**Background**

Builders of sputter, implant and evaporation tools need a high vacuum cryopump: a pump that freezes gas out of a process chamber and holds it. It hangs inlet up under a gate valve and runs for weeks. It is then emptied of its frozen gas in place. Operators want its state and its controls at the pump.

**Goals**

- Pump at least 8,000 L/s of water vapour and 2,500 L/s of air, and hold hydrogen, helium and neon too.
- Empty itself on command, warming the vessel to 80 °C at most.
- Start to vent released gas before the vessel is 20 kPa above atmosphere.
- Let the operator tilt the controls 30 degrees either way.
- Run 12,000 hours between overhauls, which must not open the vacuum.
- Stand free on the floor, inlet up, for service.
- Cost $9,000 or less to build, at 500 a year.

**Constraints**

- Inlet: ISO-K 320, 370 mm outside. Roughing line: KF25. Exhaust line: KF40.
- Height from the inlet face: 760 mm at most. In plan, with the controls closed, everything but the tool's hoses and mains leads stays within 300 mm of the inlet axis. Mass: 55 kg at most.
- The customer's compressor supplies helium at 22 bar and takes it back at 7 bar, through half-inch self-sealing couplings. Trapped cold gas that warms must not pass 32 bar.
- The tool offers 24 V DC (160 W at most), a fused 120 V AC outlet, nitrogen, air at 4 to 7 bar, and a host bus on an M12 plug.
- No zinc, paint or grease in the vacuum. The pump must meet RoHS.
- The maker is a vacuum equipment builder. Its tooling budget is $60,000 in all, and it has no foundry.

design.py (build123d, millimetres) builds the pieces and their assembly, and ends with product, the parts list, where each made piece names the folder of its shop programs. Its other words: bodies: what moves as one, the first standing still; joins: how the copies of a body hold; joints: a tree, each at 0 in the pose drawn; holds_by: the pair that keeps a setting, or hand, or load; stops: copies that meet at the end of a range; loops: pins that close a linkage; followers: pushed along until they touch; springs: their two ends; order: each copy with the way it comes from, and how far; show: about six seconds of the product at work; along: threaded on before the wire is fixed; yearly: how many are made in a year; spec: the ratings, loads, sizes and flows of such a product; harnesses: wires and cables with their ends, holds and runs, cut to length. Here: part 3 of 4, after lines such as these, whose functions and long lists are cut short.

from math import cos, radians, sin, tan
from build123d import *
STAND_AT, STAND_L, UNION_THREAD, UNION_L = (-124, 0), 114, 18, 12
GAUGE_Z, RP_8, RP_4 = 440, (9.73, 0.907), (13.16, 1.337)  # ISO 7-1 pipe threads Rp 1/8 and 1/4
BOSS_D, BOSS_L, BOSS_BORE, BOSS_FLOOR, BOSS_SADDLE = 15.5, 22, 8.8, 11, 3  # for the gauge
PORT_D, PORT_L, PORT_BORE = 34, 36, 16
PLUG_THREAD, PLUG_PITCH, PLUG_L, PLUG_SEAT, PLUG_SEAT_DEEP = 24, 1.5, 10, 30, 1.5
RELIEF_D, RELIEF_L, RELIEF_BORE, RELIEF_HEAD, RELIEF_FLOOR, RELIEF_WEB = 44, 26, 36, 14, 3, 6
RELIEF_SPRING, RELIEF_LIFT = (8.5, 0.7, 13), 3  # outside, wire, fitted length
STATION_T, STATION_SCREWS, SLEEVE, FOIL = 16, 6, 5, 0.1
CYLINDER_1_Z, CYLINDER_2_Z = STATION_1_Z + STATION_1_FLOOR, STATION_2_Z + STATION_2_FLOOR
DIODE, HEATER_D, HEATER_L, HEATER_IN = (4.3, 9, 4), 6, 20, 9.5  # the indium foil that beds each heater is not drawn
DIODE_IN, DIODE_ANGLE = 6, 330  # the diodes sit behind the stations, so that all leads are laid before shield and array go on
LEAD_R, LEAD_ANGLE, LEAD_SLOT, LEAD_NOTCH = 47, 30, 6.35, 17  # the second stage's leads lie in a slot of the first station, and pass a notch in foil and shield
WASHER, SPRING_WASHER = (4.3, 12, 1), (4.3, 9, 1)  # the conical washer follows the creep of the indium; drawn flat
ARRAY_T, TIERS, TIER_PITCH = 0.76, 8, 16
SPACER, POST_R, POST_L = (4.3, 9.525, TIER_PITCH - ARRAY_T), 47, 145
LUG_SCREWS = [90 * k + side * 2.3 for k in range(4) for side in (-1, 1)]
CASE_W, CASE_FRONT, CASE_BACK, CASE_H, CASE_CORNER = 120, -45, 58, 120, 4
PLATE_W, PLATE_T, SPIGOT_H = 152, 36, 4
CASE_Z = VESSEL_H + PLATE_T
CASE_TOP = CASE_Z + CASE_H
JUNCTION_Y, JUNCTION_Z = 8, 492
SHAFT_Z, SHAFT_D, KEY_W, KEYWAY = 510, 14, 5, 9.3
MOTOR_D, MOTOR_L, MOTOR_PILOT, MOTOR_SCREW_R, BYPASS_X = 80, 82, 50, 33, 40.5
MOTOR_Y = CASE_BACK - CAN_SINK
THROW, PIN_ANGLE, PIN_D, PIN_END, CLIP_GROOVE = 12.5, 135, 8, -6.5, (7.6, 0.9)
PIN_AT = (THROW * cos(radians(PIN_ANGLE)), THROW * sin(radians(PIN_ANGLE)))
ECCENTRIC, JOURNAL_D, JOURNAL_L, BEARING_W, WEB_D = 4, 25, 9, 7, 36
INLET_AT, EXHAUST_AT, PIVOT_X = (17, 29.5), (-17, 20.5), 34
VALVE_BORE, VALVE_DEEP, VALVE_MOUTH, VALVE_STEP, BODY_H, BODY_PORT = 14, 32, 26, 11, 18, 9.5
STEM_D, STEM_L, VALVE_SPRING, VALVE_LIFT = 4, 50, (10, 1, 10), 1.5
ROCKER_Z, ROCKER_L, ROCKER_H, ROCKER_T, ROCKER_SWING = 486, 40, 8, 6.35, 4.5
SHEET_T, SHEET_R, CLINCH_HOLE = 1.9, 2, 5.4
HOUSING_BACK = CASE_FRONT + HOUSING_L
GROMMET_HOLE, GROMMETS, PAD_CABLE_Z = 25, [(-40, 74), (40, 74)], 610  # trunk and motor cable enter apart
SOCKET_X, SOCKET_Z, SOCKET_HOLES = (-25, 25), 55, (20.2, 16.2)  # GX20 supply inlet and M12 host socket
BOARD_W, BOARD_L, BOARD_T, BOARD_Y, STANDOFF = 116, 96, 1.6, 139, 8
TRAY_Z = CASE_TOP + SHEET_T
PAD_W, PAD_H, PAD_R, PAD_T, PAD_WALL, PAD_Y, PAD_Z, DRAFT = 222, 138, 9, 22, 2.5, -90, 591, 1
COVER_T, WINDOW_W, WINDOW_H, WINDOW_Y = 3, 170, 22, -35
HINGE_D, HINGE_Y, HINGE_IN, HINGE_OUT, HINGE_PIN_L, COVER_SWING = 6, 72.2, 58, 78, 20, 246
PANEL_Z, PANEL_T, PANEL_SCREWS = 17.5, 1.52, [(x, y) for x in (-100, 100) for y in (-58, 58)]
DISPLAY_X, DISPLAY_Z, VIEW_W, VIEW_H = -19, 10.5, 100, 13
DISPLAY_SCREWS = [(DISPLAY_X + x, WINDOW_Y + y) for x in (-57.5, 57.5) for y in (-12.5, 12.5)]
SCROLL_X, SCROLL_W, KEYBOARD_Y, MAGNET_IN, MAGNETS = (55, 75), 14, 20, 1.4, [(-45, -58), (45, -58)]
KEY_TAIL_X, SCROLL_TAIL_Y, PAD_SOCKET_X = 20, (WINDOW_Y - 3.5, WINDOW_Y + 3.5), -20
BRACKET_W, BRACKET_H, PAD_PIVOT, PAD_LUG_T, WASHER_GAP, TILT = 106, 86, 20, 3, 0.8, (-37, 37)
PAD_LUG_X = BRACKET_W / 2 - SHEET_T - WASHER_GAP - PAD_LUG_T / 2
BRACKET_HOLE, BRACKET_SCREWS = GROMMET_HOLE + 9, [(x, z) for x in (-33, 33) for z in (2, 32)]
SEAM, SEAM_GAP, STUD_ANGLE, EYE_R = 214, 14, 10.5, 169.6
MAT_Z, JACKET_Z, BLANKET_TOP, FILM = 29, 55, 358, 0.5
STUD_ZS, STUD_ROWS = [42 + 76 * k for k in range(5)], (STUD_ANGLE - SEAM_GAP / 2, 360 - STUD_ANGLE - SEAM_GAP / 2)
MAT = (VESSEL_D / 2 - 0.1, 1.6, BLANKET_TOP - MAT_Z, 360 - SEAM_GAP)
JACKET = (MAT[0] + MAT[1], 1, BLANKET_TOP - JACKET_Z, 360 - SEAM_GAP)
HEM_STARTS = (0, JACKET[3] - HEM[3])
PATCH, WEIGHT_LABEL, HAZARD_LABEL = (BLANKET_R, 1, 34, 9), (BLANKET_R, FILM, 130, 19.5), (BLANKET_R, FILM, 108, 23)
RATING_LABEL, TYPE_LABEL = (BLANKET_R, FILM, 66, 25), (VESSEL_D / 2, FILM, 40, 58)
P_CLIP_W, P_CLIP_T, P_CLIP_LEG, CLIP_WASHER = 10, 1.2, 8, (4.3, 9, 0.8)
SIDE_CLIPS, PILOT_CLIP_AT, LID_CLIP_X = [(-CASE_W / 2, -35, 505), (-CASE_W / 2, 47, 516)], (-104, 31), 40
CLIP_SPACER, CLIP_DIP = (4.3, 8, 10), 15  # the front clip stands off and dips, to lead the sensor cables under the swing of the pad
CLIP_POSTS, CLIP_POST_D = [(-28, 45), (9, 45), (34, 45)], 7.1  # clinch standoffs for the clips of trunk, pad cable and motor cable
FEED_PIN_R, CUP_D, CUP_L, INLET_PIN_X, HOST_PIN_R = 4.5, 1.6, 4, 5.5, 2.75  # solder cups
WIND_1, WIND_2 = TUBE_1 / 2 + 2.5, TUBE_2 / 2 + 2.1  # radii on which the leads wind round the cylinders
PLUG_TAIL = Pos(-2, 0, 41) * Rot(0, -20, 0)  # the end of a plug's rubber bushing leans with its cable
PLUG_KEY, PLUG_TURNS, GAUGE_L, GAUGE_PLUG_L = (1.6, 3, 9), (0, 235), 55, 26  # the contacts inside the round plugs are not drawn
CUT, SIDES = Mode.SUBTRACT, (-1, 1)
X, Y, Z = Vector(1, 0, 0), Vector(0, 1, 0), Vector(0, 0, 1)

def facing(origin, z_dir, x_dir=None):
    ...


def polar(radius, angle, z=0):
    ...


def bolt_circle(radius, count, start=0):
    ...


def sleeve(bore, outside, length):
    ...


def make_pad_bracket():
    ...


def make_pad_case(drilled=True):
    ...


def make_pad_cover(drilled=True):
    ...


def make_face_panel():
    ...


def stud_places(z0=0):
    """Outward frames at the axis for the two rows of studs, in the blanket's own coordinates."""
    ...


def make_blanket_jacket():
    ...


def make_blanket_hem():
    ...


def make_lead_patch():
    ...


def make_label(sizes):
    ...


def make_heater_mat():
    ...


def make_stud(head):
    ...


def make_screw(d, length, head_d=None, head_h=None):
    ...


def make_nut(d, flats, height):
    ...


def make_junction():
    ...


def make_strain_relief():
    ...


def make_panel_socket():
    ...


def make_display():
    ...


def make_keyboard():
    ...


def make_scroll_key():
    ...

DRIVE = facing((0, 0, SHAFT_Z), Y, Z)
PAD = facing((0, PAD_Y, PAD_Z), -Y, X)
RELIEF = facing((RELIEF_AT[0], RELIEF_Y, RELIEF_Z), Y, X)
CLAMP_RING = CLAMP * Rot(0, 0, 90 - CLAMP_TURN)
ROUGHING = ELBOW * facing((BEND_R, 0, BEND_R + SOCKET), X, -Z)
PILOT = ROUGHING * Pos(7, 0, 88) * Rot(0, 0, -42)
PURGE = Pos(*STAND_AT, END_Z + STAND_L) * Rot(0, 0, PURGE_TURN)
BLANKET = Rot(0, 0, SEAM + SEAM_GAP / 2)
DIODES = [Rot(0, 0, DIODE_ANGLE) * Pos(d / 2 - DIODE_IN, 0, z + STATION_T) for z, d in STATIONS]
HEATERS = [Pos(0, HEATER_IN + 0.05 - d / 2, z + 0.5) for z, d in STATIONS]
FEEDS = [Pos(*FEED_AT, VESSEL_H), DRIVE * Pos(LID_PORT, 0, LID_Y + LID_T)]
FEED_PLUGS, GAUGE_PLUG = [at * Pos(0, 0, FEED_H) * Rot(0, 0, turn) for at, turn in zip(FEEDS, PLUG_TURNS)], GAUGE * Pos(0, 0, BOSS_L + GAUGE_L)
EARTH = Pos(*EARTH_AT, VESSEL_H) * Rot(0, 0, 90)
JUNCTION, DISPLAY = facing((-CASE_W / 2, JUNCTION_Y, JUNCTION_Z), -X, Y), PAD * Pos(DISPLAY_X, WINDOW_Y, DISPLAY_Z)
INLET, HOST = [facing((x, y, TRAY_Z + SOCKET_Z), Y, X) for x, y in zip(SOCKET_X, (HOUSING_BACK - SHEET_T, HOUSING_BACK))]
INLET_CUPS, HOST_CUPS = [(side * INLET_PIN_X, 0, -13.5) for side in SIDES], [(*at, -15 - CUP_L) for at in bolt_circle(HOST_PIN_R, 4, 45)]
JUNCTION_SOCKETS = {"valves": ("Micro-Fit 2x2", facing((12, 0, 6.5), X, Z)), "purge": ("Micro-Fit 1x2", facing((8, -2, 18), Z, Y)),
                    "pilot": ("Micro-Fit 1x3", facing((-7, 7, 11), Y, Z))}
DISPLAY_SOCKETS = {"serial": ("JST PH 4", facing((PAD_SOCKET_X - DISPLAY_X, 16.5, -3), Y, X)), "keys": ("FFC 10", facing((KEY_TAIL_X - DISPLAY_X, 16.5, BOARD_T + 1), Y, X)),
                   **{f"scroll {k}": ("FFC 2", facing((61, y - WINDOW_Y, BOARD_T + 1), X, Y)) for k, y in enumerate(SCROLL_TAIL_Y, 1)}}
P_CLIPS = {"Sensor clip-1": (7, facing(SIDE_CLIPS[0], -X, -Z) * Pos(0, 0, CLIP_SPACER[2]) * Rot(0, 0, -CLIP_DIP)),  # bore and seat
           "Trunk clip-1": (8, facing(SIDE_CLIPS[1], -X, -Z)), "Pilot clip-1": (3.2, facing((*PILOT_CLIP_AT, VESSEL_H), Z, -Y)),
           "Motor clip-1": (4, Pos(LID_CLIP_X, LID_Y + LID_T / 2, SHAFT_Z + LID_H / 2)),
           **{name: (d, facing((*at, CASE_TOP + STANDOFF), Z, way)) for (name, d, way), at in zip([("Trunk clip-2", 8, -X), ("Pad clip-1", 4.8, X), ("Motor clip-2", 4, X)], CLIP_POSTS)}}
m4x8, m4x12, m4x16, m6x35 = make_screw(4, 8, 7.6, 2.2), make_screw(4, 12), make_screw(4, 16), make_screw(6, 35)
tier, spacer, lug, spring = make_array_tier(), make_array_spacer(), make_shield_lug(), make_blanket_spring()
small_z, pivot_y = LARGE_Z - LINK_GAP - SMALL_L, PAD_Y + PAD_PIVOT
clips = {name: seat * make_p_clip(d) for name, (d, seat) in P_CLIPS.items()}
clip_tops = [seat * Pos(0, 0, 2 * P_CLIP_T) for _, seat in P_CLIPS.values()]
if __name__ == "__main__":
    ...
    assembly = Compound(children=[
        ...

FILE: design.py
        facing((SOCKET_X[0], HOUSING_BACK, TRAY_Z + SOCKET_Z), Y) * make_nut(20, 23, 2),  # Inlet nut
        HOST * make_panel_socket(),  # Panel socket
        facing((SOCKET_X[1], HOUSING_BACK - SHEET_T, TRAY_Z + SOCKET_Z), -Y) * make_nut(16, 19, 3),  # Socket nut
        JUNCTION * make_junction(),  # Harness connector
        facing((-CASE_W / 2 - 18, JUNCTION_Y, JUNCTION_Z), -X) * make_screw(4, 25, 7.6, 2.2),  # Connector screw
        *[Pos(*at, CASE_TOP) * sleeve(4, CLIP_POST_D, STANDOFF) for at in CLIP_POSTS],  # Clip standoff
        facing(SIDE_CLIPS[0], -X) * sleeve(*CLIP_SPACER),  # Clip spacer
        clips["Sensor clip-1"],  # Sensor clip
        *[clips[f"Trunk clip-{k}"] for k in (1, 2)],  # Trunk clip
        clips["Pilot clip-1"],  # Pilot clip
        clips["Pad clip-1"],  # Pad clip
        *[clips[f"Motor clip-{k}"] for k in (1, 2)],  # Motor clip
        *[at * sleeve(*CLIP_WASHER) for at in clip_tops],  # Clip washer
        clip_tops[0] * Pos(0, 0, CLIP_WASHER[2]) * make_screw(4, 20, 7.6, 2.2),  # Long clip screw
        *[at * Pos(0, 0, CLIP_WASHER[2]) * make_screw(4, 10, 7.6, 2.2) for at in clip_tops[1:]],  # Clip screw
        Pos(0, CASE_FRONT, PAD_Z) * make_pad_bracket(),  # Pad bracket
        *[facing((x, CASE_FRONT - SHEET_T, PAD_Z + z), -Y) * m4x8 for x, z in BRACKET_SCREWS],  # Bracket screw
        *[facing((side * BRACKET_W / 2, pivot_y, PAD_Z), X * side) * make_screw(4, 14) for side in SIDES],  # Pivot screw
        *[facing((side * (PAD_LUG_X + PAD_LUG_T / 2 - 0.1), pivot_y, PAD_Z), X * side) * sleeve(4.3, 14, 1) for side in SIDES],  # Friction washer
        *[facing((side * (PAD_LUG_X - PAD_LUG_T / 2), pivot_y, PAD_Z), X * -side) * sleeve(*WASHER) for side in SIDES],  # Pivot washer
        *[facing((side * (PAD_LUG_X - PAD_LUG_T / 2 - 1), pivot_y, PAD_Z), X * -side, Z) * make_nut(4, 7, 5) for side in SIDES],  # Pivot nut
        PAD * make_pad_case(),  # Pad case
        PAD * facing((0, PAD_CABLE_Z - PAD_Z, 0), -Z, X) * make_strain_relief(),  # Strain relief
        PAD * Pos(0, 0, PAD_T) * make_pad_cover(),  # Pad cover
        *[PAD * facing((side * (HINGE_IN + 12), HINGE_Y, PAD_T), X * -side) * sleeve(0, 2, HINGE_PIN_L) for side in SIDES],  # Hinge pin
        *[PAD * Pos(*at, PAD_T + MAGNET_IN - 3) * sleeve(0, 6, 3) for at in MAGNETS],  # Magnet
        PAD * Pos(0, 0, PANEL_Z) * make_face_panel(),  # Face panel
        DISPLAY * make_display(),  # Display
        *[PAD * Pos(*at, DISPLAY_Z + BOARD_T) * make_screw(2.9, 9.5, 5.5, 2.4) for at in DISPLAY_SCREWS],  # Display screw
        *[PAD * Pos(*at, PANEL_Z + PANEL_T) * make_screw(2.9, 9.5, 5.5, 2.4) for at in PANEL_SCREWS],  # Panel screw
        PAD * Pos(0, KEYBOARD_Y, PANEL_Z + PANEL_T) * make_keyboard(),  # Keyboard
        *[PAD * Pos(x, WINDOW_Y, PANEL_Z + PANEL_T) * make_scroll_key() for x in SCROLL_X],  # Scroll key
        BLANKET * Pos(0, 0, MAT_Z) * make_heater_mat(),  # Heater mat
        BLANKET * Pos(0, 0, JACKET_Z) * make_blanket_jacket(),  # Blanket jacket
        *[BLANKET * Rot(0, 0, start) * Pos(0, 0, JACKET_Z) * make_blanket_hem() for start in HEM_STARTS],  # Blanket hem
        Rot(0, 0, 230.5) * Pos(0, 0, BLANKET_TOP - PATCH[2]) * make_lead_patch(),  # Lead patch
        *[BLANKET * at * Pos(0, 0, MAT[0]) * make_stud(9) for at in stud_places()[:5]],  # Hook stud
        *[BLANKET * at * Pos(0, 0, MAT[0]) * make_stud(6) for at in stud_places()[5:]],  # Anchor stud
        *[facing(polar(EYE_R * cos(radians(STUD_ANGLE)), SEAM, z), polar(1, SEAM), polar(1, SEAM + 90)) * spring for z in STUD_ZS],  # Blanket spring
        Rot(0, 0, 232) * Pos(0, 0, 160) * make_label(WEIGHT_LABEL),  # Weight label
        Rot(0, 0, 251.5) * Pos(0, 0, 179) * make_label(HAZARD_LABEL),  # Hazard label
        *[Rot(0, 0, 161) * Pos(0, 0, z) * make_label(RATING_LABEL) for z in (152, 285)],  # Rating label
        Rot(0, 0, 242) * Pos(0, 0, BLANKET_TOP + 0.5) * make_label(TYPE_LABEL),  # Type label
    ])


# ---- Product
def copies(name, last, first=1):
    return [f"{name}-{k}" for k in range(first, last + 1)]


def one(name):
    return name if name[0] == "@" or name[-1].isdigit() else name + "-1"


def made(material, finish, *names, **more):
    return {name: {"folder": name.lower().replace(" ", "_"), "material": material, "finish": finish, **more} for name in names}


def standard(size, *names, **more):
    return {name: {"bought": size, **more} for name in names}


def unit(name, material, finish, grams, **more):
    return {"bought": name, "material": material, "finish": finish, "grams": grams, **more}


def thread(male, d, pitch, z0, z1):
    return {"male": male, "d": d, "pitch": pitch, "from": [0, 0, z0], "to": [0, 0, z1]}


def join(how, base, *others):
    return [[one(other), one(base), how] for other in others]


def put(way, travel, *names):
    return {"put": [one(name) for name in names], "from": list(way), "travel": travel}


def washers(way, travel, first, last):
    return [put(way, travel, *copies(name, last, first)) for name in ("Cold washer", "Conical washer")]


def place(how, *names):
    return {"put": [one(name) for name in names], "in_place": how}


def group(name, first, *steps):
    return {"group": name, "steps": [{"put": [one(n) for n in first.split(", ")]}, *steps]}


def point(frame, *local):
    return list((frame * Pos(*local)).position)


def clipped(way, *names):
    screws, places = ["Long clip screw", *copies("Clip screw", len(P_CLIPS) - 1)], [list(P_CLIPS).index(name) for name in names]
    return [put(way, 15, *names), put(way, 15, *[f"Clip washer-{k + 1}" for k in places]), put(way, 22, *[screws[k] for k in places])]


def end(on, by, frame, **more):
    """A plug or a wire's end that leaves along the frame's z, with its pins along x."""
    return {"on": one(on), "by": by, "at": point(frame), "out": list(frame.z_axis.direction), "row": list(frame.x_axis.direction), **more}


def plugged(on, frame, socket, **more):
    return end(on, socket[0], frame * socket[1], **more)


def soldered(on, frame, cups):
    return end(on, "solder", frame * facing((0, 0, cups[0][2]), -Z), pins={str(k): point(frame, *at) for k, at in enumerate(cups, 1)})


def feed_cups(pins):
    return [(*at, -CUP_L) for at in bolt_circle(FEED_PIN_R, pins)]


def header(ref):
    return {"board": "Controller board-1", "ref": ref}


def hold(at, along, **how):
    return {"at": list(at), "along": list(along), **how}


def p_clip(name):
    """It is closed round the harness as it is screwed on."""
    d, seat = P_CLIPS[name]
    return hold(point(seat, d / 2 + P_CLIP_LEG, 0, d / 2 + P_CLIP_T), seat.y_axis.direction, by=name, after=name)


def taped(on, radius, angle, z, fall=0):
    return hold(polar(radius, angle, z), polar(1, angle + 90, -fall), by="tape", on=one(on))


def spiral(radius, start, stop, top, bottom):
    return [list(polar(radius, angle, top + (bottom - top) * (angle - start) / (stop - start))) for angle in range(start + 15, stop, 15)]


def cable(kind, d, start, stop, *cores):
    """A core is written "net pin pin colour amps"."""
    return {"kind": kind, "d": d, "from": start, "to": stop, "cores": [[*core.split()[:4], float(core.split()[4])] for core in cores]}


SS, FKM = {"material": "stainless steel 304", "finish": "stainless"}, {"material": "rubber FKM"}
BLUE = "#2f9ad6"
RINGS = [f"Louver ring {letter}" for letter in "ABCDE"]
ROUGHING_UNIT = "vacuum angle valve, weld socket and KF25, air to open, with 24 V 2 W pilot"
PURGE_UNIT = "solenoid purge valve 24 V 6 W, closed at rest, with union nut"
MOTOR_UNIT = "hybrid synchronous cold head motor 80 x 82, 24 V 48 W, windings 2.2 ohm 1.8 A, 72 rpm, 4.5 N m, keyed shaft 14 in two 6203 bearings"
INLET_UNIT = "panel power inlet M20 x 1 with nut, 2 male pins, 10 A"
GAUGE_UNIT = "thermocouple vacuum gauge tube, R 1/8, with octal cable socket"
RING_UNIT = "KF25 centring ring with O-ring 28 x 5"
CLAMP_UNIT = "KF25 hinged clamp with swing bolt"
HELIUM_VALVES = [("inlet", 1, INLET_AT, 1), ("exhaust", 2, EXHAUST_AT, -1)]
COLD_END = [0, 0, CYLINDER_2_Z + 1]
WINDINGS = [("A_OUT1", "black"), ("A_OUT2", "green"), ("B_OUT1", "red"), ("B_OUT2", "blue")]
PAD_CORES = [("+5V", "red", 0.1), ("PAD_TX", "white", 0.001), ("PAD_RX", "green", 0.001), ("GND", "black", 0.1)]
BLANKET_LEADS = [
    ("L", 234.5, [[-102, -140, 373], [-123, -132, 341], [-138, -115, 258], [-148, -102, 160], [-140, -115, 116], [-121, -159, 80], [-65, -186, 21], [-26, -225, 4]], (4, -286, 1.5)),
    ("N", 236, [[-100, -143, 372], [-114, -139, 340], [-130, -129, 289], [-153, -101, 211], [-165, -76, 158], [-176, -95, 99], [-172, -103, 33], [-178, -175, 19], [-175, -222, 6]], (-175, -275, 1.5))]

# Every wire that the 7.5 A fuse alone guards is AWG20 PTFE or heavier.
# Each screen is earthed at one end: under the clamp of its metal plug, or else spliced to its GND core behind the board's plug
HARNESSES = [
    # In the vacuum: polyimide tape and PTFE sleeving only. The leads wind round the cylinders, and give up their heat at the collars of the stations.
    {"name": "Cold finger", "after": "Port O-ring-1",
     "ends": {"feed": soldered("Feedthrough", FEEDS[0], feed_cups(10)),
              **{f"heater{k}": end(f"Heater-{k}", "lead", at * Pos(0, 0, HEATER_L)) for k, at in enumerate(HEATERS, 1)},
              **{f"diode{k}": end(f"Diode-{k}", "lead", at * facing((0, -DIODE[1] / 2, DIODE[2] / 2), -Y, X)) for k, at in enumerate(DIODES, 1)}},
     "holds": {"warm": taped("First cylinder", WIND_1, 300, 380, 0.4), "first": taped("First cylinder", WIND_1, 225, 275, 0.4),
               "collar1": taped("First station", WIND_1 + SLEEVE, 285, 250), "anchor": taped("First station", WIND_1 + SLEEVE, 0, 250),
               "middle": taped("Second cylinder", WIND_2, 90, 185, 0.6), "collar2": taped("Second station", WIND_2 + SLEEVE, 210, 99, 0.3)},
     "runs": [{"via": ["feed", 150, [0, -125, 390], [0, -118, 358], [0, -95, 355], [2, -60, 380], "warm"], "cover": "white sleeve"},
              {"via": ["warm", 0, *spiral(WIND_1, 300, 585, 380, 275), "first"], "cover": "white sleeve", "dressed": True},
              ["first", 55, "heater1"], ["first", 55, "collar1", 42, "diode1"],
              {"via": ["collar1", 0, *spiral(WIND_1 + SLEEVE, 285, 360, 250, 250),
                       "anchor", 0, *[list(polar(r, LEAD_ANGLE, z)) for r, z in ((LEAD_R, 240), (LEAD_R, 212), (35, 204))],
                       "middle", 0, *spiral(WIND_2, 90, 510, 185, 114), *spiral(WIND_2 + SLEEVE, 510, 570, 112, 99), "collar2"], "cover": "white sleeve", "dressed": True},
              ["collar2", 37, "heater2"], ["collar2", 62, "diode2"]],
     "wires": [["HEAT1", "feed.1", "heater1.1", "AWG20 PTFE white", 1.7], ["ARMED", "feed.2", "heater1.2", "AWG20 PTFE red", 1.7],
               ["HEAT2", "feed.3", "heater2.1", "AWG20 PTFE white", 1.7], ["ARMED", "feed.4", "heater2.2", "AWG20 PTFE red", 1.7],
               ["STAGE1", "feed.6", "diode1.1", "AWG32 PTFE yellow", 1e-5], ["GND", "feed.7", "diode1.2", "AWG32 PTFE black", 1e-5],
               ["STAGE2", "feed.8", "diode2.1", "AWG32 PTFE yellow", 1e-5], ["GND", "feed.9", "diode2.2", "AWG32 PTFE black", 1e-5]]},
    # In the helium: the slack that lets the feedthrough be soldered lies in a loop behind the motor.
    {"name": "Motor leads", "after": "Port O-ring-2",
     "ends": {"motor": end("Motor", "lead", DRIVE * Pos(0, 0, MOTOR_Y + MOTOR_L)), "feed": soldered("Motor feedthrough", FEEDS[1], feed_cups(4))},
     "runs": [{"via": ["motor", 105, [12, 147, 505], [30, 147, 515], [25, 147, 533], [10, 147, 535], [0, 158, 535], "feed"], "cover": "twisted"}],
     "wires": [[net, f"motor.{k}", f"feed.{k}", f"AWG22 PTFE {colour}", 1.8] for k, (net, colour) in enumerate(WINDINGS, 1)]},
    # Trunk, motor cable and pad cable each end in a loop inside the housing, on which the module is drawn out to its plugs.
    {"name": "Trunk", "after": "Gauge plug-1",
     "ends": {"loads": header("J3"), "sensors": header("J4"), "valves": plugged("Harness connector", JUNCTION, JUNCTION_SOCKETS["valves"]),
              "feed": end("Feedthrough", "M17 10", FEED_PLUGS[0] * PLUG_TAIL, drawn="Sensor plug-1"),
              "gauge": end("Gauge", "solder", GAUGE_PLUG * Pos(0, 0, GAUGE_PLUG_L), drawn="Gauge plug-1")},  # on the lugs of the octal socket
     "holds": {"front": p_clip("Sensor clip-1"), "side": p_clip("Trunk clip-1"), "inside": p_clip("Trunk clip-2"), "fork": hold((-28, 50, 645), Y),
               "lower": hold((-56.5, 110, 480), Y, tie="Tie bolt-1"), "upper": hold((-59, 82, 540), Z, tie="Tie bolt-3")},
     "runs": [["feed", 146, [-20, -123, 509], [-44, -114, 505], [-66, -88, 494], "front", 82, "side"], ["valves", 25, "side"],
              {"via": ["side", 61, [-59, 75, 514], "upper", 80, [-43, 76, 577], "inside", 200, [-40, -5, 590], [-40, -32, 618], [-36, -5, 646], "fork"], "cover": "braid"},
              ["fork", 75, "loads"], ["fork", 85, "sensors"], ["gauge", 125, [-112, 140, 447], [-75, 145, 470], "lower", 80, [-57, 86, 500], "upper"]],
     "cables": [cable("4x0.5 grey PTFE cable", 4, "loads", "feed", "HEAT1 1 1 white 1.7", "ARMED 2 2 red 1.7", "HEAT2 3 3 blue 1.7", "ARMED 4 4 orange 1.7"),
                cable("2x2x0.14 screened grey PTFE cable", 3, "sensors", "feed", "STAGE1 1 6 white 1e-5", "GND 2 7 brown 1e-5", "STAGE2 3 8 green 1e-5", "GND 4 9 yellow 1e-5"),
                cable("2x2x0.14 screened PTFE cable", 3, "sensors", "gauge", "COUPLE 5 5 white 0", "COUPLE_N 6 7 brown 0", "WIRE 7 1 green 0.021", "GND 8 3 yellow 0.021")],
     "wires": [["PURGE", "loads.5", "valves.1", "AWG20 PTFE black", 0.25], ["+24V", "loads.6", "valves.2", "AWG20 PTFE red", 0.25],
               ["ROUGH", "loads.7", "valves.3", "AWG20 PTFE brown", 0.1], ["+24V", "loads.8", "valves.4", "AWG20 PTFE red", 0.1]]},
    # The two valves have plugs of two and three ways, so that they cannot be swapped.
    {"name": "Purge lead", "after": "Connector screw-1",
     "ends": {"coil": end("Purge coil", "lead", PURGE * facing((22, -4, 27.5), -Z, X)), "plug": plugged("Harness connector", JUNCTION, JUNCTION_SOCKETS["purge"])},
     "runs": [{"via": ["coil", 115, [-137, 24, 523], [-144, 24, 502], [-132, 22, 491], [-108, 18, 495], "plug"], "cover": "twisted"}],
     "wires": [[net, f"plug.{k}", f"coil.{k}", "AWG20 PTFE black", 0.25] for k, net in enumerate(["PURGE", "+24V"], 1)]},
    {"name": "Pilot lead", "after": "Connector screw-1",
     "ends": {"coil": end("Pilot coil", "lead", PILOT * facing((21, 36, 38), -Z, X)), "plug": plugged("Harness connector", JUNCTION, JUNCTION_SOCKETS["pilot"])},
     "holds": {"plate": p_clip("Pilot clip-1")},
     "runs": [{"via": ["coil", 245, [-172, 62, 550], [-156, 38, 480], [-145, 26, 445], [-126, 22, 425], "plate", 75, [-84, 14, 440], "plug"], "cover": "sleeve"}],
     "wires": [[net, f"plug.{k}", f"coil.{k}", "AWG20 PTFE black", 0.1] for k, net in enumerate(["ROUGH", "+24V"], 1)]},
    {"name": "Motor cable", "after": "Motor plug-1",
     "ends": {"board": header("J2"), "feed": end("Motor feedthrough", "M17 4", FEED_PLUGS[1] * PLUG_TAIL, drawn="Motor plug-1")},
     "holds": {"lid": p_clip("Motor clip-1"), "inside": p_clip("Motor clip-2")},
     "runs": [["feed", 150, [27, 261, 552], [50, 230, 568], "lid", 135, [46, 105, 560], [42, 74, 577], "inside", 285, [44, -5, 588], [44, -35, 618], [42, -5, 648], [37, 72, 645], "board"]],
     "cables": [cable("4x0.5 screened PTFE cable", 4.2, "board", "feed", *[f"{net} {k} {k} {colour} 1.8" for k, (net, colour) in enumerate(WINDINGS, 1)])]},
    # The pad cable slides through its grommet as the pad tilts; the bow before its clip takes up the travel.
    {"name": "Pad cable", "after": "Strain relief-1",
     "ends": {"board": header("J5"), "display": plugged("Display", DISPLAY, DISPLAY_SOCKETS["serial"], fitted_in_place=True),
              "strip": hold(point(PAD, 0, PAD_CABLE_Z - PAD_Z, 10), Y, by="strip", body="pad")},
     "holds": {"grip": hold(point(PAD, 0, PAD_CABLE_Z - PAD_Z, 1), Y, by="Strain relief-1"), "inside": p_clip("Pad clip-1")},
     "runs": [["display", 52, point(PAD, -16, 5, 10), point(PAD, -5, 15, 15), "strip", 9, "grip", 255, [0, CASE_FRONT, PAD_CABLE_Z], [-15, 5, 612], [-30, 50, 610],
               [-5, 82, 598], "inside", 290, [22, -5, 590], [22, -35, 620], [21, -5, 650], [19, 70, 645], "board"]],
     "cables": [cable("4x0.14 screened grey flex cable", 4.7, "board", "strip", *[f"{net} {k} {k} {colour} {amps}" for k, (net, colour, amps) in enumerate(PAD_CORES, 1)])],
     "wires": [[net, f"strip.{k}", f"display.{k}", f"AWG26 flex {colour}", amps] for k, (net, colour, amps) in enumerate(PAD_CORES, 1)]},
    {"name": "Keyboard tail", "after": "Display screw-1",
     "ends": {"keys": end("Keyboard", "lead", PAD * facing((KEY_TAIL_X, KEYBOARD_Y, PANEL_Z + PANEL_T), -Z, X)), "display": plugged("Display", DISPLAY, DISPLAY_SOCKETS["keys"])},
     "runs": [["keys", 80, point(PAD, KEY_TAIL_X, 35, 12), point(PAD, KEY_TAIL_X, 25, 5), "display"]],
     "cables": [{"kind": "FFC 10-way 1 pitch", "from": "keys", "to": "display", "amps": 0.001}]},
    *[{"name": f"Scroll tail {k}", "after": "Display screw-1",
       "ends": {"key": end(f"Scroll key-{k}", "lead", PAD * facing((x, y, PANEL_Z + PANEL_T), -Z, Y)), "display": plugged("Display", DISPLAY, DISPLAY_SOCKETS[f"scroll {k}"])},
       "runs": [["key", x + 5, point(PAD, x + 18, y, 12), point(PAD, x + 8, y, 5), "display"]],
       "cables": [{"kind": "FFC 2-way 1 pitch", "from": "key", "to": "display", "amps": 0.001}]} for k, (x, y) in enumerate(zip(SCROLL_X, SCROLL_TAIL_Y), 1)],
    {"name": "Supply", "after": "Socket nut-1", "ends": {"board": header("J1"), "inlet": soldered("Supply inlet", INLET, INLET_CUPS)},
     "runs": [["inlet", 43, [SOCKET_X[0], 174, 625], "board"]],
     "wires": [["VIN", "inlet.1", "board.1", "AWG16 red", 5.8], ["GND", "inlet.2", "board.2", "AWG16 black", 5.8]]},
    {"name": "Host", "after": "Socket nut-1", "ends": {"board": header("J6"), "socket": soldered("Panel socket", HOST, HOST_CUPS)},
     "runs": [{"via": ["socket", 45, [SOCKET_X[1], 173, 623], "board"], "cover": "twisted"}],
     "wires": [["BUS_A", "socket.2", "board.1", "AWG24 white", 0.06], ["BUS_B", "socket.4", "board.2", "AWG24 black", 0.06], ["GND", "socket.3", "board.3", "AWG24 blue", 0.06]]},
    # Protective earth of the vessel under the blanket; it leaves with the helium supply line
    {"name": "Earth", "after": "Earth screw-1",
     "ends": {"stud": end("End plate", "ring M4", EARTH * facing((0, 17, 2.3), Y, Z), drawn="Earth terminal-1"), "tool": {"by": "open", "at": [45, 250, 430], "out": [0, -1, 0]}},
     "holds": {"tube": hold((28, 150, 433), Y, tie="Supply tube-1")},
     "runs": [["stud", 59, "tube", 110, "tool"]], "wires": [["PE", "stud.1", "tool.1", "1.5 mm2 green-yellow"]]},
    # The blanket's own leads are vulcanised in under the lead patch.
    *[{"name": f"Blanket {net}",
       "ends": {"mat": end("Heater mat", "lead", Pos(polar(JACKET[0], angle, BLANKET_TOP))), "mains": {"by": "open", "at": list(tip), "out": [0, 1, 0]}},
       "runs": [["mat", 558, *way, "mains"]], "wires": [[net, "mains.1", "mat.1", "AWG18 silicone 600 V white", 2]]} for net, angle, way, tip in BLANKET_LEADS],
]

product = {
    "name": "High vacuum cryopump",
    "yearly": 500,
    "pieces": {
        **made("stainless steel 304", "polished stainless", "Inlet flange", "Shell", "End plate", "Branch", "Elbow flange", "Roughing elbow",
               "Relief elbow", "First cylinder", "Second cylinder"),
        **made("stainless steel 304", "stainless", "Purge tube", "Helium flange", "Supply tube", "Return tube", "Relief spring"),
        **made("stainless steel 304", "stainless", "Standpipe", threads=[thread(True, UNION_THREAD, 1.5, STAND_L - UNION_L, STAND_L)]),
        **made("stainless steel 304", "stainless", "Relief port", threads=[thread(False, PLUG_THREAD, PLUG_PITCH, PORT_L - 13, PORT_L)]),
        **made("stainless steel 304", "stainless", "Gauge boss", threads=[thread(False, *RP_8, BOSS_FLOOR + 2, BOSS_L)]),
        **made("stainless steel 303", "stainless", "Valve poppet", "Trunnion"),
        **made("spring steel", "steel", "Valve spring"),
        **made("copper OFHC", "copper", "First station", "Second station"),
        **made("copper OFHC", "nickel", "Shield", inside="black"),
        **made("copper OFHC", "nickel", "Shield lug", "Array cap", "Array tier", "Louver spider", "Louver cap", *RINGS),
        **made("copper OFHC", "gold", "Array spacer"),
        **made("aluminium 6061-T6", "aluminium", "Relief cap", "End plug", threads=[thread(True, PLUG_THREAD, PLUG_PITCH, -PLUG_L, -3)]),
        **made("aluminium 6061-T6", "aluminium", "Relief poppet", "Spring retainer", "Rocker frame", "Displacer cap"),
        **made("aluminium 6061-T6", "black anodised", "Motor can", "Motor lid"),
        **made("aluminium 6061-T6", "black anodised", "Valve plate", threads=[thread(False, PLUG_THREAD, PLUG_PITCH, -SPIGOT_H, 5.5)]),
        **made("aluminium 6061-T6", "black anodised", "Crankcase", threads=[thread(False, PLUG_THREAD, PLUG_PITCH, CASE_H - 12.5, CASE_H)]),
        **made("brass C360", "brass", "Gland", threads=[thread(True, PLUG_THREAD, PLUG_PITCH, 0, 7)]),
        **made("alloy steel 42CrMo4", "ground steel", "Crank", "Eccentric"),
        **made("case-hardening steel 16MnCr5", "ground steel", "Rocker", "Yoke"),
        **made("PEEK", "tan plastic", "Valve body", "Yoke guide"),
        **made("phenolic laminate", "brown plastic", "Large displacer", "Small displacer"),
        **made("UHMW-PE", "white plastic", "Large seal", "Small seal", flexible=True),
        **made("UHMW-PE", "white plastic", "Cap seal"),
        **made("steel DC01", "black paint", "Chassis", "Module tray"),
        **made("steel DC01", "#eeeadc paint", "Housing", "Module rail", "Pad bracket"),
        **made("steel DC01", "#3c3f4c paint", "Face panel"),
        **made("ABS", "#d2d4d4 plastic", "Pad case", "Pad cover"),
        **made("FR4", "green", "Controller board"),
        **made("rubber EPDM", "black rubber", "Foot"),
        **made("silicone", BLUE + " rubber", "Blanket jacket", "Blanket hem", "Lead patch"),
        **made("silicone", "#b4b01e rubber", "Weight label"),
        **made("silicone", "#e8e2d8 rubber", "Hazard label", "Rating label"),
        **made("PET", "#0a6cb0 plastic", "Type label", flexible=True),
        **standard("ISO4762 M4x12", "Feedthrough screw", **SS), **standard("ISO4762 M4x14", "Pivot screw", **SS), **standard("ISO4762 M6x20", "Line screw"),
        **standard("ISO4762 M4x16", "Diode screw", "Shield screw", "Array screw", "Louver screw", **SS), **standard("ISO7380 M3x8", "Lug screw", **SS),
        **standard(f"ROD M4x{POST_L}", "Array rod", **SS), **standard("ISO4032 M4", "Array nut", **SS),
        **standard("ISO7380 M4x8", "Chassis screw", "Tray screw", "Bracket screw", "Earth screw", **SS), **standard("ISO7380 M4x6", "Housing screw", **SS),
        **standard("ISO7380 M4x25", "Connector screw"), **standard("ISO4762 M3x6", "Board screw"),
        **standard("ISO4762 M6x35", "Drive screw", "Case screw"), **standard("ISO4762 M6x130", "Tie bolt"),
        **standard("ISO4762 M4x90", "Motor screw"), **standard("ISO4762 M4x30", "Frame screw"), **standard("ISO4762 M4x70", "Guide screw"),
        **standard("ISO4026 M3x6", "Station set screw", **SS), **standard("ISO4026 M4x8", "Hub set screw"),
        **standard("TAPPING 2.9x9.5", "Display screw", "Panel screw"), **standard("ISO10511 M4", "Pivot nut"),
        **standard("DIN6799 4", "Relief clip", **SS), **standard("MAGNET 6x3", "Magnet"),
        **standard("ISO2338 5x16", "Dowel"), **standard("ISO2338 5x60", "Long pin", **SS), **standard("ISO2338 5x28", "Short pin", **SS),
        **standard("ISO2338 4x16", "Rocker pin"),
        **standard("ORING 20x2.5", "Port O-ring", **FKM), **standard("ORING 26x2", "Plug O-ring", **FKM), **standard("ORING 9x1.5", "Union O-ring", **FKM),
        **standard("ORING 80x2.5", "Cylinder O-ring", **FKM), **standard("ORING 92x2.5", "Can O-ring", **FKM), **standard("ORING 14.6x3", "Rod O-ring", **FKM),
        **standard("ORING 17x2.5", "Seat O-ring", **FKM), **standard("ORING 14x2.5", "Line O-ring", **FKM),
        **standard("ORING 11.5x1.5", "Nose O-ring", **FKM), **standard("ORING 23.5x1.5", "Rim O-ring", **FKM), **standard("ORING 3.7x1.5", "Stem O-ring", **FKM),
        **standard("CLINCH M4", "Housing nut", "Bracket nut", "Tray nut"), **standard("STANDOFF M3x8", "Standoff"),
        **standard("STANDOFF M4x8", "Clip standoff"), **standard("ISO7089 M4", "Clip washer", **SS), **standard("ISO7380 M4x10", "Clip screw", **SS),
        **standard("ISO7380 M4x20", "Long clip screw", **SS), "Clip spacer": unit("round spacer 4.3 x 8 x 10, black", "PA6", "black plastic", 0.4),
        **{name[:-2]: unit(f"nylon P-clip {d} mm, 10 wide, M4, black", "PA6", "black plastic", 0.6, flexible=True) for name, (d, _) in P_CLIPS.items()},
        **standard("BEARING 608", "Drive bearing inner", "Drive bearing outer"), **standard("BEARING 6805", "Valve bearing inner", "Valve bearing outer"),
        "Motor": unit(MOTOR_UNIT, "laminated steel", "black paint", 2300),
        "Motor shaft": unit(MOTOR_UNIT, "steel C45", "ground steel", 100),
        "Valve stem": unit("hardened dowel pin ISO 8734 4 x 50", "bearing steel 100Cr6", "ground steel", 5),
        "Case O-ring": unit("O-ring 98 x 2.5", "rubber FKM", "black rubber", 3),
        "Centring ring": unit(RING_UNIT, "stainless steel 304", "stainless", 8),
        "Centring seal": unit(RING_UNIT, "rubber FKM", "black rubber", 4),
        "Upper clamp half": unit(CLAMP_UNIT, "aluminium", "aluminium", 40),
        "Lower clamp half": unit(CLAMP_UNIT, "aluminium", "aluminium", 26),
        "Roughing valve": unit(ROUGHING_UNIT, "stainless steel 304", "stainless", 180),
        "Roughing actuator": unit(ROUGHING_UNIT, "aluminium", "aluminium", 135),
        "Pilot valve": unit(ROUGHING_UNIT, "aluminium", "black anodised", 70),
        "Pilot coil": unit(ROUGHING_UNIT, "steel", "#3f5f70 paint", 60),
        "Purge valve": unit(PURGE_UNIT, "stainless steel 304", "stainless", 160, threads=[thread(False, UNION_THREAD, 1.5, -UNION_L, 0)]),
        "Purge coil": unit(PURGE_UNIT, "steel", BLUE + " paint", 80),
        "Gauge": unit(GAUGE_UNIT, "stainless steel 304", "stainless", 60, threads=[thread(True, *RP_8, -7, 3)]),
        "Gauge plug": unit(GAUGE_UNIT, "bakelite", "black plastic", 20),
        "Feedthrough": unit("hermetic 10-pin flange receptacle with plug", "stainless steel 304", "stainless", 90),
        "Sensor plug": unit("hermetic 10-pin flange receptacle with plug", "aluminium", "dark grey paint", 35),
        "Motor feedthrough": unit("hermetic 4-pin flange receptacle with plug, 40 bar", "stainless steel 304", "stainless", 90),
        "Motor plug": unit("hermetic 4-pin flange receptacle with plug, 40 bar", "aluminium", "dark grey paint", 35),
        "Safety valve": unit("helium safety valve, R 1/4, opens at 28 bar", "brass", "brass", 60, threads=[thread(True, *RP_4, -10, 0)]),
        "Helium coupling": unit("self-sealing helium coupling 1/2 inch, weld socket 3/4 inch", "stainless steel 304", "stainless", 150),
        "Heater": unit("hermetic cartridge heater 6 x 20, 24 V 40 W", "stainless steel 304", "stainless", 4),
        "Diode": unit("silicon diode temperature sensor in a bolt-on bobbin", "copper", "gold", 2),
        "First foil": unit("indium foil gasket 120 x 0.1", "indium", "tin", 4.5),
        "Second foil": unit("indium foil gasket 75 x 0.1", "indium", "tin", 3),
        "Louver foil": unit("indium foil washer 11 x 0.1", "indium", "tin", 0.06),
        "Charcoal": unit("one layer of dry coconut charcoal granules", "activated charcoal", "black", 16),
        "Screen stack": unit("phosphor bronze screen discs 50, 200 mesh", "phosphor bronze", "bronze", 650),
        "Shot bed": unit("tin-antimony shot SnSb5, 0.25, between retaining screens", "tin alloy SnSb5", "tin", 180),
        "Bush": unit("wrapped composite bush 12 x 14 x 15", "mild steel strip with sintered bronze and PTFE lining", "tin-plated steel", 5),
        "Key": unit("parallel key DIN6885 A 5 x 5 x 36, steel C45", "steel C45", "bright steel", 7),
        "Circlip": unit("shaft circlip DIN 471 8 x 0.8, groove 7.6 x 0.9", "spring steel", "blackened steel", 0.2, flexible=True),
        "Large expander": unit("piston ring expander 70 x 4 x 0.3, 74 free, with two pips", "stainless spring steel 301", "stainless", 2, flexible=True),
        "Small expander": unit("piston ring expander 27 x 4 x 0.3, 29 free, with two pips", "stainless spring steel 301", "stainless", 1, flexible=True),
        "Earth terminal": unit("crimp ring terminal M4, serrated, 0.5-1.5 mm2", "copper", "tin", 1),
        **dict.fromkeys(["Pivot washer", "Cold washer"], unit("large washer ISO 7093 4.3 x 12 x 1", "stainless steel 304", "stainless", 0.8)),
        "Conical washer": unit("conical spring washer DIN 6796 4.3 x 9 x 1, 1.3 high when free", "stainless spring steel 301", "stainless", 0.4),
        "Hinge pin": unit("grooved pin ISO 8745 2 x 20, grooved at its inner end", "stainless steel 303", "stainless", 0.5),
        "Strain relief": unit("strain relief bushing, hole 10 x 9, round cord 5", "PA6", "black plastic", 0.95),
        "Friction washer": unit("rubber washer 4.3 x 14 x 1, 80 Shore A", "rubber NBR", "black rubber", 0.2),
        "Grommet": unit("rubber grommet for a 25 mm hole, 25 x 19, 2 mm panel", "rubber", "black rubber", 3, flexible=True),
        "Supply inlet": unit(INLET_UNIT, "zinc alloy, nickel plated", "nickel", 19, threads=[thread(True, 20, 1, 0, 13)]),
        "Inlet nut": unit(INLET_UNIT, "brass, nickel plated", "nickel", 2.4, threads=[thread(False, 20, 1, 0, 2)]),
        "Panel socket": unit("M12 panel socket, 4 pins, 4 A each", "brass", "nickel", 21, threads=[thread(True, 16, 1.5, -15, 0)]),
        "Socket nut": unit("panel nut M16 x 1.5", "brass", "nickel", 3, threads=[thread(False, 16, 1.5, 0, 3)]),
        "Harness connector": unit("harness junction connector, screw mount, Micro-Fit 2x2 split to 1x2 and 1x3", "PA6", "light grey plastic", 12),
        "Display": unit("character display module 16 x 1, 122 x 33, 5 V, with serial key scanner", "glass", "black, lit", 45),
        "Keyboard": unit("self-adhesive membrane keypad, 21 keys, 10-way tail", "PET", "white plastic", 15),
        "Scroll key": unit("self-adhesive membrane key 14 x 14, 2-way tail", "PET", "white plastic", 0.5),
        "Heater mat": unit("silicone heater mat 980 x 330, 120 V 240 W, with 71 C thermostat and thermal fuse", "silicone", "#ddd6cc rubber", 600),
        "Hook stud": unit("lacing stud rivet, head 9", "brass", "blackened steel", 2),
        "Anchor stud": unit("lacing stud rivet, head 6", "brass", "nickel", 1),
        "Blanket spring": unit("extension spring 9 x 1, 56 free, 67 fitted, with loops", "stainless spring steel 301", "stainless", 4, flexible=True),
    },
    "bodies": {
        "frame": [],
        "crank": ["Motor shaft-1", "Key-1", "Crank-1", "Eccentric-1", "Drive bearing inner-1", "Circlip-1", *copies("Hub set screw", 3), *copies("Valve bearing inner", 2)],
        "drive roller": ["Drive bearing outer-1"],
        "displacers": [*map(one, ["Yoke", "Large displacer", "Displacer cap", "Screen stack", "Trunnion", "Small displacer", "Shot bed",
                                  "Short pin", "Large expander", "Small expander"]), *copies("Long pin", 2), *copies("Large seal", 2), *copies("Small seal", 2)],
        **{f"{name} roller": [f"Valve bearing outer-{k}"] for name, k, _, _ in HELIUM_VALVES},
        **{f"{name} rocker": [f"Rocker-{k}"] for name, k, _, _ in HELIUM_VALVES},
        **{f"{name} valve": [f"Valve poppet-{k}", f"Valve stem-{k}"] for name, k, _, _ in HELIUM_VALVES},
        "relief": ["Relief poppet-1", "Seat O-ring-1", "Spring retainer-1", "Relief clip-1"],
        "pad": ["Pad case-1", "Face panel-1", "Display-1", "Keyboard-1", "Strain relief-1", *copies("Scroll key", 2),
                *copies("Hinge pin", 2), *copies("Display screw", 4), *copies("Panel screw", 4)],
        "cover": ["Pad cover-1", *copies("Magnet", 2)],
    },
    "joins": [
        # thread locker on the gland and the screws inside the drive, and sealant on the pipe threads, are not listed
        *join("braze", "First station", "First cylinder", "Second cylinder"), *join("braze", "Second station", "Second cylinder"), *join("braze", "Standpipe", "Purge tube"),
        *join("weld", "End plate", "First cylinder", "Shell", "Standpipe", "Relief elbow"), *join("weld", "Shell", "Inlet flange"),  # TIG
        *join("weld", "Standpipe", "Branch", "Gauge boss"), *join("weld", "Relief elbow", "Relief port"), *join("weld", "Roughing elbow", "Elbow flange", "Roughing valve"),
        *join("weld", "Supply tube", "Helium flange-1", "Helium coupling-1"), *join("weld", "Return tube", "Helium flange-2", "Helium coupling-2"),
        *join("weld", "Housing", *copies("Module rail", 2)),  # spot welds
        *[pair for flange in ("Branch", "Elbow flange") for pair in join("clamp", flange, "Upper clamp half", "Lower clamp half")],
        *join("solder", "Shield", *copies("Shield lug", 4)), *join("solder", "Louver spider", "Louver cap", *RINGS),
        # the granules are pressed into a film of epoxy on each dish before the dishes are stacked
        *[[bed, under, "glue"] for bed, under in zip(copies("Charcoal", TIERS), ["Array cap-1", *copies("Array tier", TIERS)])],
        *join("press", "Valve plate", "Bush-1", *copies("Dowel", 2)), *join("press", "Crankcase", "Bush-2"),
        *join("press", "Crank", "Drive bearing inner", "Valve bearing inner-2"), *join("press", "Eccentric", "Valve bearing inner-1"),
        *join("press", "Valve poppet-1", "Valve stem-1"), *join("press", "Valve poppet-2", "Valve stem-2"), *join("press", "Rocker frame", *copies("Rocker pin", 2)),
        *join("press", "Trunnion", "Short pin", "Long pin-1"), *join("press", "Displacer cap", "Long pin-2"),
        *join("press", "Chassis", *copies("Housing nut", 4), *copies("Bracket nut", 4), *copies("Clip standoff", 3)),
        *join("press", "Module tray", *copies("Standoff", 4), *copies("Tray nut", 2)), *join("press", "Pad case", *copies("Hinge pin", 2)),
        *join("snap", "Pad case", "Strain relief"),
        *join("glue", "Housing", "Foot"), *join("glue", "Face panel", "Keyboard", *copies("Scroll key", 2)), *join("glue", "Pad cover", *copies("Magnet", 2)),
        *join("glue", "Blanket jacket", "Heater mat", "Lead patch", "Weight label", "Hazard label", *copies("Rating label", 2), *copies("Blanket hem", 2)),  # silicone adhesive
        *join("glue", "Shell", "Type label"), *join("clamp", "Shell", "Heater mat"),  # the five springs pull the mat tight
        *join("crimp", "Heater mat", *copies("Hook stud", 5), *copies("Anchor stud", 5)),  # riveted through mat and jacket
    ],
    "joints": [
        {"name": "crank", "type": "hinge", "on": "frame", "moves": "crank", "at": [0, MOTOR_Y, SHAFT_Z], "axis": [0, 1, 0]},
        {"name": "drive roller", "type": "hinge", "on": "crank", "moves": "drive roller", "at": point(DRIVE, *PIN_AT, 0), "axis": [0, 1, 0]},
        {"name": "stroke", "type": "slide", "on": "frame", "moves": "displacers", "at": [0, 0, CASE_Z], "axis": [0, 0, 1], "range": [-THROW - PIN_AT[0], THROW - PIN_AT[0]]},
        *[joint for name, _, (x, y), side in HELIUM_VALVES for joint in (
            {"name": f"{name} roller", "type": "hinge", "on": "crank", "moves": f"{name} roller", "at": [side * ECCENTRIC, y, SHAFT_Z], "axis": [0, 1, 0]},
            {"name": f"{name} rocker", "type": "hinge", "on": "frame", "moves": f"{name} rocker", "at": [side * PIVOT_X, y, ROCKER_Z], "axis": [0, -side, 0], "range": [0, ROCKER_SWING]},
            {"name": f"{name} valve", "type": "slide", "on": "frame", "moves": f"{name} valve", "at": [x, y, CASE_Z], "axis": [0, 0, -1], "range": [0, VALVE_LIFT]})],
        {"name": "relief", "type": "slide", "on": "frame", "moves": "relief", "at": point(RELIEF, 0, 0, RELIEF_HEAD), "axis": [0, 1, 0], "range": [0, RELIEF_LIFT], "holds_by": "load"},
        {"name": "tilt", "type": "hinge", "on": "frame", "moves": "pad", "at": point(PAD, 0, 0, -PAD_PIVOT), "axis": [1, 0, 0], "range": list(TILT), "holds_by": ["Friction washer-1", "Pad case-1"]},
        # the open cover hangs free; the magnets keep it shut
        {"name": "cover", "type": "hinge", "on": "pad", "moves": "cover", "at": point(PAD, 0, HINGE_Y, PAD_T), "axis": [-1, 0, 0], "range": [0, COVER_SWING], "holds_by": "hand"},
    ],
    "loops": [{"between": ["displacers", "drive roller"], "type": "slot", "at": point(DRIVE, *PIN_AT, 0), "axis": [0, 1, 0], "along": [1, 0, 0]}],
    "followers": [follower for name, k, _, _ in HELIUM_VALVES for follower in (
        {"joint": f"{name} rocker", "between": [f"Rocker-{k}", f"Valve bearing outer-{k}"], "toward": -1},
        {"joint": f"{name} valve", "between": [f"Valve stem-{k}", f"Rocker-{k}"], "toward": -1})],
    "stops": [
        *[{"joint": f"{name} valve", "at": 0, "between": [f"Valve poppet-{k}", f"Valve body-{k}"]} for name, k, _, _ in HELIUM_VALVES],
        {"joint": "relief", "at": 0, "between": ["Relief poppet-1", "Relief cap-1"]},  # without vacuum it rests on its O-ring, 0.3 short of this
        {"joint": "relief", "at": RELIEF_LIFT, "between": ["Spring retainer-1", "Relief cap-1"]},
        *[{"joint": "cover", "at": at, "between": ["Pad cover-1", stop]} for at, stop in ((0, "Pad case-1"), (COVER_SWING, "Foot-1"))],
    ],
    "springs": [
        *[{"copy": f"Valve spring-{k}", "from": ["frame", [*at, CASE_Z - VALVE_DEEP]], "to": [f"{name} valve", [*at, CASE_Z - VALVE_DEEP + VALVE_SPRING[2]]]}
          for name, k, at, _ in HELIUM_VALVES],
        *[{"copy": name, "from": ["frame", polar(EYE_R, SEAM - STUD_ANGLE, z)], "to": ["frame", polar(EYE_R, SEAM + STUD_ANGLE, z)]}
          for name, z in zip(copies("Blanket spring", 5), STUD_ZS)],
        {"copy": "Relief spring-1", "from": ["relief", point(RELIEF, 0, 0, RELIEF_FLOOR - RELIEF_SPRING[2])], "to": ["frame", point(RELIEF, 0, 0, RELIEF_FLOOR)]},
    ],
    "harnesses": HARNESSES,
    "order": [
        group("cold finger", "Second station", put(Z, 40, "Second cylinder"), put(Z, 15, "First station"), put(Z, 35, "First cylinder")),
        {"put": ["@cold finger"]},
        put(Z, 15, "End plate"),
        group("standpipe", "Standpipe", put(-Z, 120, "Purge tube"), put(-X, 15, "Branch"), put(Y, 10, "Gauge boss")), put(Z, 230, "@standpipe"),
        group("relief pipe", "Relief elbow", put(Y, 10, "Relief port")), put(Z, 85, "@relief pipe"),
        put(-Z, 360, "Shell"), put(-Z, 15, "Inlet flange"),
        {"put": copies("Heater", 2), "path": [[0, 0, 20], [0, -45, 0], [0, 0, -270]]}, {"put": copies("Station set screw", 2), "path": [[0, -15, 0], [0, 0, -250]]},
        *[{"put": names, "path": [[0, 0, 20], list(polar(45, DIODE_ANGLE)), [0, 0, -280]]}
          for names in (copies("Diode", 2), copies("Cold washer", 26, 25), copies("Conical washer", 26, 25), copies("Diode screw", 2))],
        put(Z, 10, "Port O-ring-1"), put(Z, 10, "Feedthrough"), put(Z, 15, *copies("Feedthrough screw", 4)),
        group("shield", "Shield", put(-Z, 20, *copies("Shield lug", 4)), *[put(polar(1, a), 12, screw) for a, screw in zip(LUG_SCREWS, copies("Lug screw", 8))]),
        put(-Z, 230, "First foil"), put(-Z, 230, "@shield"), *washers(-Z, 230, 9, 14), put(-Z, 240, *copies("Shield screw", 6)),
        group("array", "Array cap", put(Z, 20, *copies("Array rod", 4)), *washers(-Z, 15, 1, 4), put(-Z, 15, *copies("Array nut", 4)),
              *[step for k in range(1, TIERS + 1) for step in (
                  put(Z, POST_L, f"Charcoal-{k}"), put(Z, POST_L, *copies("Array spacer", 4 * k, 4 * k - 3)), put(Z, POST_L, f"Array tier-{k}"))],
              *washers(Z, 20, 5, 8), put(Z, 20, *copies("Array nut", 8, 5))),
        put(-Z, 70, "Second foil"), put(-Z, 210, "@array"), *washers(-Z, 70, 15, 20), put(-Z, 80, *copies("Array screw", 6)),
        group("louver", "Louver spider", *[put(Z, 30, ring) for ring in reversed(RINGS)], put(Z, 30, "Louver cap")),
        put(-Z, 25, *copies("Louver foil", 4)), put(-Z, 45, "@louver"), *washers(-Z, 20, 21, 24), put(-Z, 30, *copies("Louver screw", 4)),
        group("rockers", "Rocker frame", put(Z, 20, *copies("Rocker", 2)), put(Y, 30, "Rocker pin-1"), put(-Y, 30, "Rocker pin-2")),
        group("inlet", "Valve stem-1", put(-Z, 10, "Valve poppet-1"), put(Z, 50, "Valve body-1"), put(-Z, 15, "Nose O-ring-1"), put(Z, 40, "Rim O-ring", "Stem O-ring")),
        group("exhaust", "Valve stem-2", put(-Z, 10, "Valve poppet-2"), put(Z, 50, "Valve body-2"), put(-Z, 15, "Nose O-ring-2")),
        # the couplings are welded with their valves out
        *[group(f"line {k}", tube, put(-Y, 10, f"Helium flange-{k}"), put(Y, 10, f"Helium coupling-{k}")) for k, tube in enumerate(["Supply tube", "Return tube"], 1)],
        group("crankcase", "Crankcase", put(Z, 35, "Bush-2")),
        group("eccentric", "Eccentric", put(-Y, 12, "Valve bearing inner-1", "Valve bearing outer-1")),
        group("crank", "Crank", put(Y, 12, "Valve bearing inner-2", "Valve bearing outer-2"), put(-Y, 15, "Drive bearing inner", "Drive bearing outer"), put(-Y, 6, "Circlip")),
        group("motor", "Motor, Motor shaft", put(Z, 10, "Key"), put(-Y, 40, "@eccentric"), put(-Y, 25, "@crank"),
              put(Z, 15, *copies("Hub set screw", 2)), put(X, 15, "Hub set screw-3")),
        group("second stage", "Small displacer", put(Z, 155, "Shot bed"), put(Z, 25, "Trunnion"), put(Y, 35, "Short pin"),
              put(Z, 65, "Small expander"), *[put(Z, 65, ring) for ring in copies("Small seal", 2)]),
        group("displacers", "Large displacer", put(-Z, 25, "@second stage"), put(Y, 70, "Long pin-1"), put(Z, 140, "Screen stack"), put(Z, 30, "Displacer cap"),
              put(Z, 35, "Large expander"), *[put(Z, 35, ring) for ring in copies("Large seal", 2)]),
        group("drive", "Valve plate", put(Z, 20, "Bush-1", *copies("Dowel", 2)), put(-Z, 25, "Rod O-ring"), put(-Z, 25, "Cap seal"), put(-Z, 15, "Gland"),
              put(Z, 35, *copies("Valve spring", 2)), put(Z, 30, "@inlet"), put(Z, 30, "@exhaust"), put(Z, 30, "@rockers"), put(Z, 35, *copies("Frame screw", 2)),
              put(Z, 120, "Yoke"), put(Z, 70, *copies("Yoke guide", 2)), put(Z, 75, *copies("Guide screw", 2)),
              put(Z, 130, "Case O-ring"), put(Z, 120, "@crankcase"), put(-Z, 50, *copies("Case screw", 4)),
              put(Y, 70, "@motor"), put(Y, 95, *copies("Motor screw", 4)), put(Y, 95, "Can O-ring-1"), put(Y, 95, "Motor can"), put(Y, 10, "Can O-ring-2"),
              put(Y, 10, "Motor lid"), put(Y, 135, *copies("Tie bolt", 4)), put(Y, 15, "Safety valve", "Port O-ring-2", *copies("Line O-ring", 2)),
              put(Y, 15, "Motor feedthrough"), put(Y, 35, *copies("Feedthrough screw", 8, 5)), put(Y, 130, "@line 1"), put(Y, 15, "@line 2"),
              put(Y, 25, *copies("Line screw", 4)), put(Z, 10, "Plug O-ring-2"), put(Z, 15, "End plug"),
              put(-Z, 60, "Cylinder O-ring"), put(-Z, 25, "@displacers"), put(Y, 70, "Long pin-2")),
        put(Z, 360, "@drive"), put(Z, 45, *copies("Drive screw", 4)),
        group("poppet", "Relief poppet", put(-Y, 35, "Seat O-ring")),
        group("relief valve", "Relief cap", put(Y, 45, "@poppet"), put(-Y, 20, "Relief spring"),
              put(-Y, 20, "Spring retainer"), put(-Y, 10, "Relief clip")),
        put(Y, 10, "Plug O-ring-1"), put(Y, 15, "@relief valve"), put(Y, 10, "Gauge"), put(Z, 10, "Union O-ring"), put(Z, 15, "Purge valve", "Purge coil"),
        # the body of the valve is welded and polished with its insert and actuator out
        group("roughing", "Roughing elbow", put(X, 10, "Elbow flange"), put(ROUGHING.z_axis.direction, 10, "Roughing valve", "Roughing actuator", "Pilot valve", "Pilot coil")),
        put(-X, 10, "Centring ring", "Centring seal"), put(-X, 10, "@roughing"),
        put(CLAMP_RING.y_axis.direction, 25, "Lower clamp half"), put(-CLAMP_RING.y_axis.direction, 25, "Upper clamp half"),
        put(-X, 10, "Harness connector"), put(-X, 26, "Connector screw"), put(Z, 10, "Earth terminal"), put(Z, 12, "Earth screw"),
        put(Z, 15, "Sensor plug"), put(Y, 15, "Gauge plug"), put(Y, 15, "Motor plug"),
        put(-X, 15, "Clip spacer"), *clipped(-X, "Sensor clip-1", "Trunk clip-1"), *clipped(Z, "Pilot clip-1", "Motor clip-1"),
        group("chassis", "Chassis", put(X, 10, *copies("Housing nut", 2)), put(-X, 10, *copies("Housing nut", 4, 3)), put(Y, 10, *copies("Bracket nut", 4)),
              put(-Z, 12, *copies("Clip standoff", 3)), put(Z, 10, *copies("Grommet", 2)), put(-Y, 10, "Grommet-3"), put(-Y, 10, "Pad bracket"), put(-Y, 12, *copies("Bracket screw", 4))),
        put(Z, 80, "@chassis"), put(Z, 12, *copies("Chassis screw", 4)),
        group("cover", "Pad cover", put(Y, 10, *copies("Magnet", 2))),
        group("keys", "Face panel", put(-Y, 10, "Keyboard", *copies("Scroll key", 2))),
        group("pad", "Pad case", put(Y, 15, "Strain relief"),
              put(-Y, 20, "Display"), put(-Y, 25, *copies("Display screw", 4)), put(-Y, 15, "@keys"), put(-Y, 20, *copies("Panel screw", 4)),
              put(-Y, 15, "@cover"), put(-X, 25, "Hinge pin-1"), put(X, 25, "Hinge pin-2")),

        put(-Y, 30, "@pad"), put(Z, 80, *copies("Friction washer", 2)), put(-X, 15, "Pivot screw-1"), put(X, 15, "Pivot screw-2"),
        put(X, 10, "Pivot washer-1"), put(-X, 10, "Pivot washer-2"), put(X, 10, "Pivot nut-1"), put(-X, 10, "Pivot nut-2"),
        *clipped(Z, "Trunk clip-2", "Pad clip-1", "Motor clip-2"),
        group("module", "Module tray", put(-Z, 12, *copies("Standoff", 4)), put(Z, 10, *copies("Tray nut", 2)), put(Z, 80, "Controller board"),
              put(Z, 10, *copies("Board screw", 4)), put(-Y, 20, "Supply inlet"), put(Y, 20, "Inlet nut", "Panel socket"), put(-Y, 20, "Socket nut")),
        group("housing", "Housing", put(-Z, 70, *copies("Module rail", 2))),
        put(Z, 130, "@housing"), put(-X, 10, *copies("Housing screw", 2)), put(X, 10, *copies("Housing screw", 4, 3)), put(Z, 10, "Foot"),
        put(Y, 130, "@module"), put(-Z, 12, *copies("Tray screw", 2)),
        # the blanket is bonded and riveted flat, then wrapped on as one, and its springs are stretched onto the studs
        put(polar(1, 271), 10, "Type label"), place("wound", "Heater mat"), place("wound", "Blanket jacket"), put(polar(1, SEAM), 10, *copies("Blanket hem", 2)),
        put(polar(1, SEAM + STUD_ANGLE), 10, *copies("Hook stud", 5)), put(polar(1, SEAM - STUD_ANGLE), 10, *copies("Anchor stud", 5)),
        place("opened", *copies("Blanket spring", 5)), put(polar(1, 240), 10, "Lead patch", "Weight label"), put(polar(1, 263), 10, "Hazard label"),
        put(polar(1, 173), 10, *copies("Rating label", 2)),
    ],
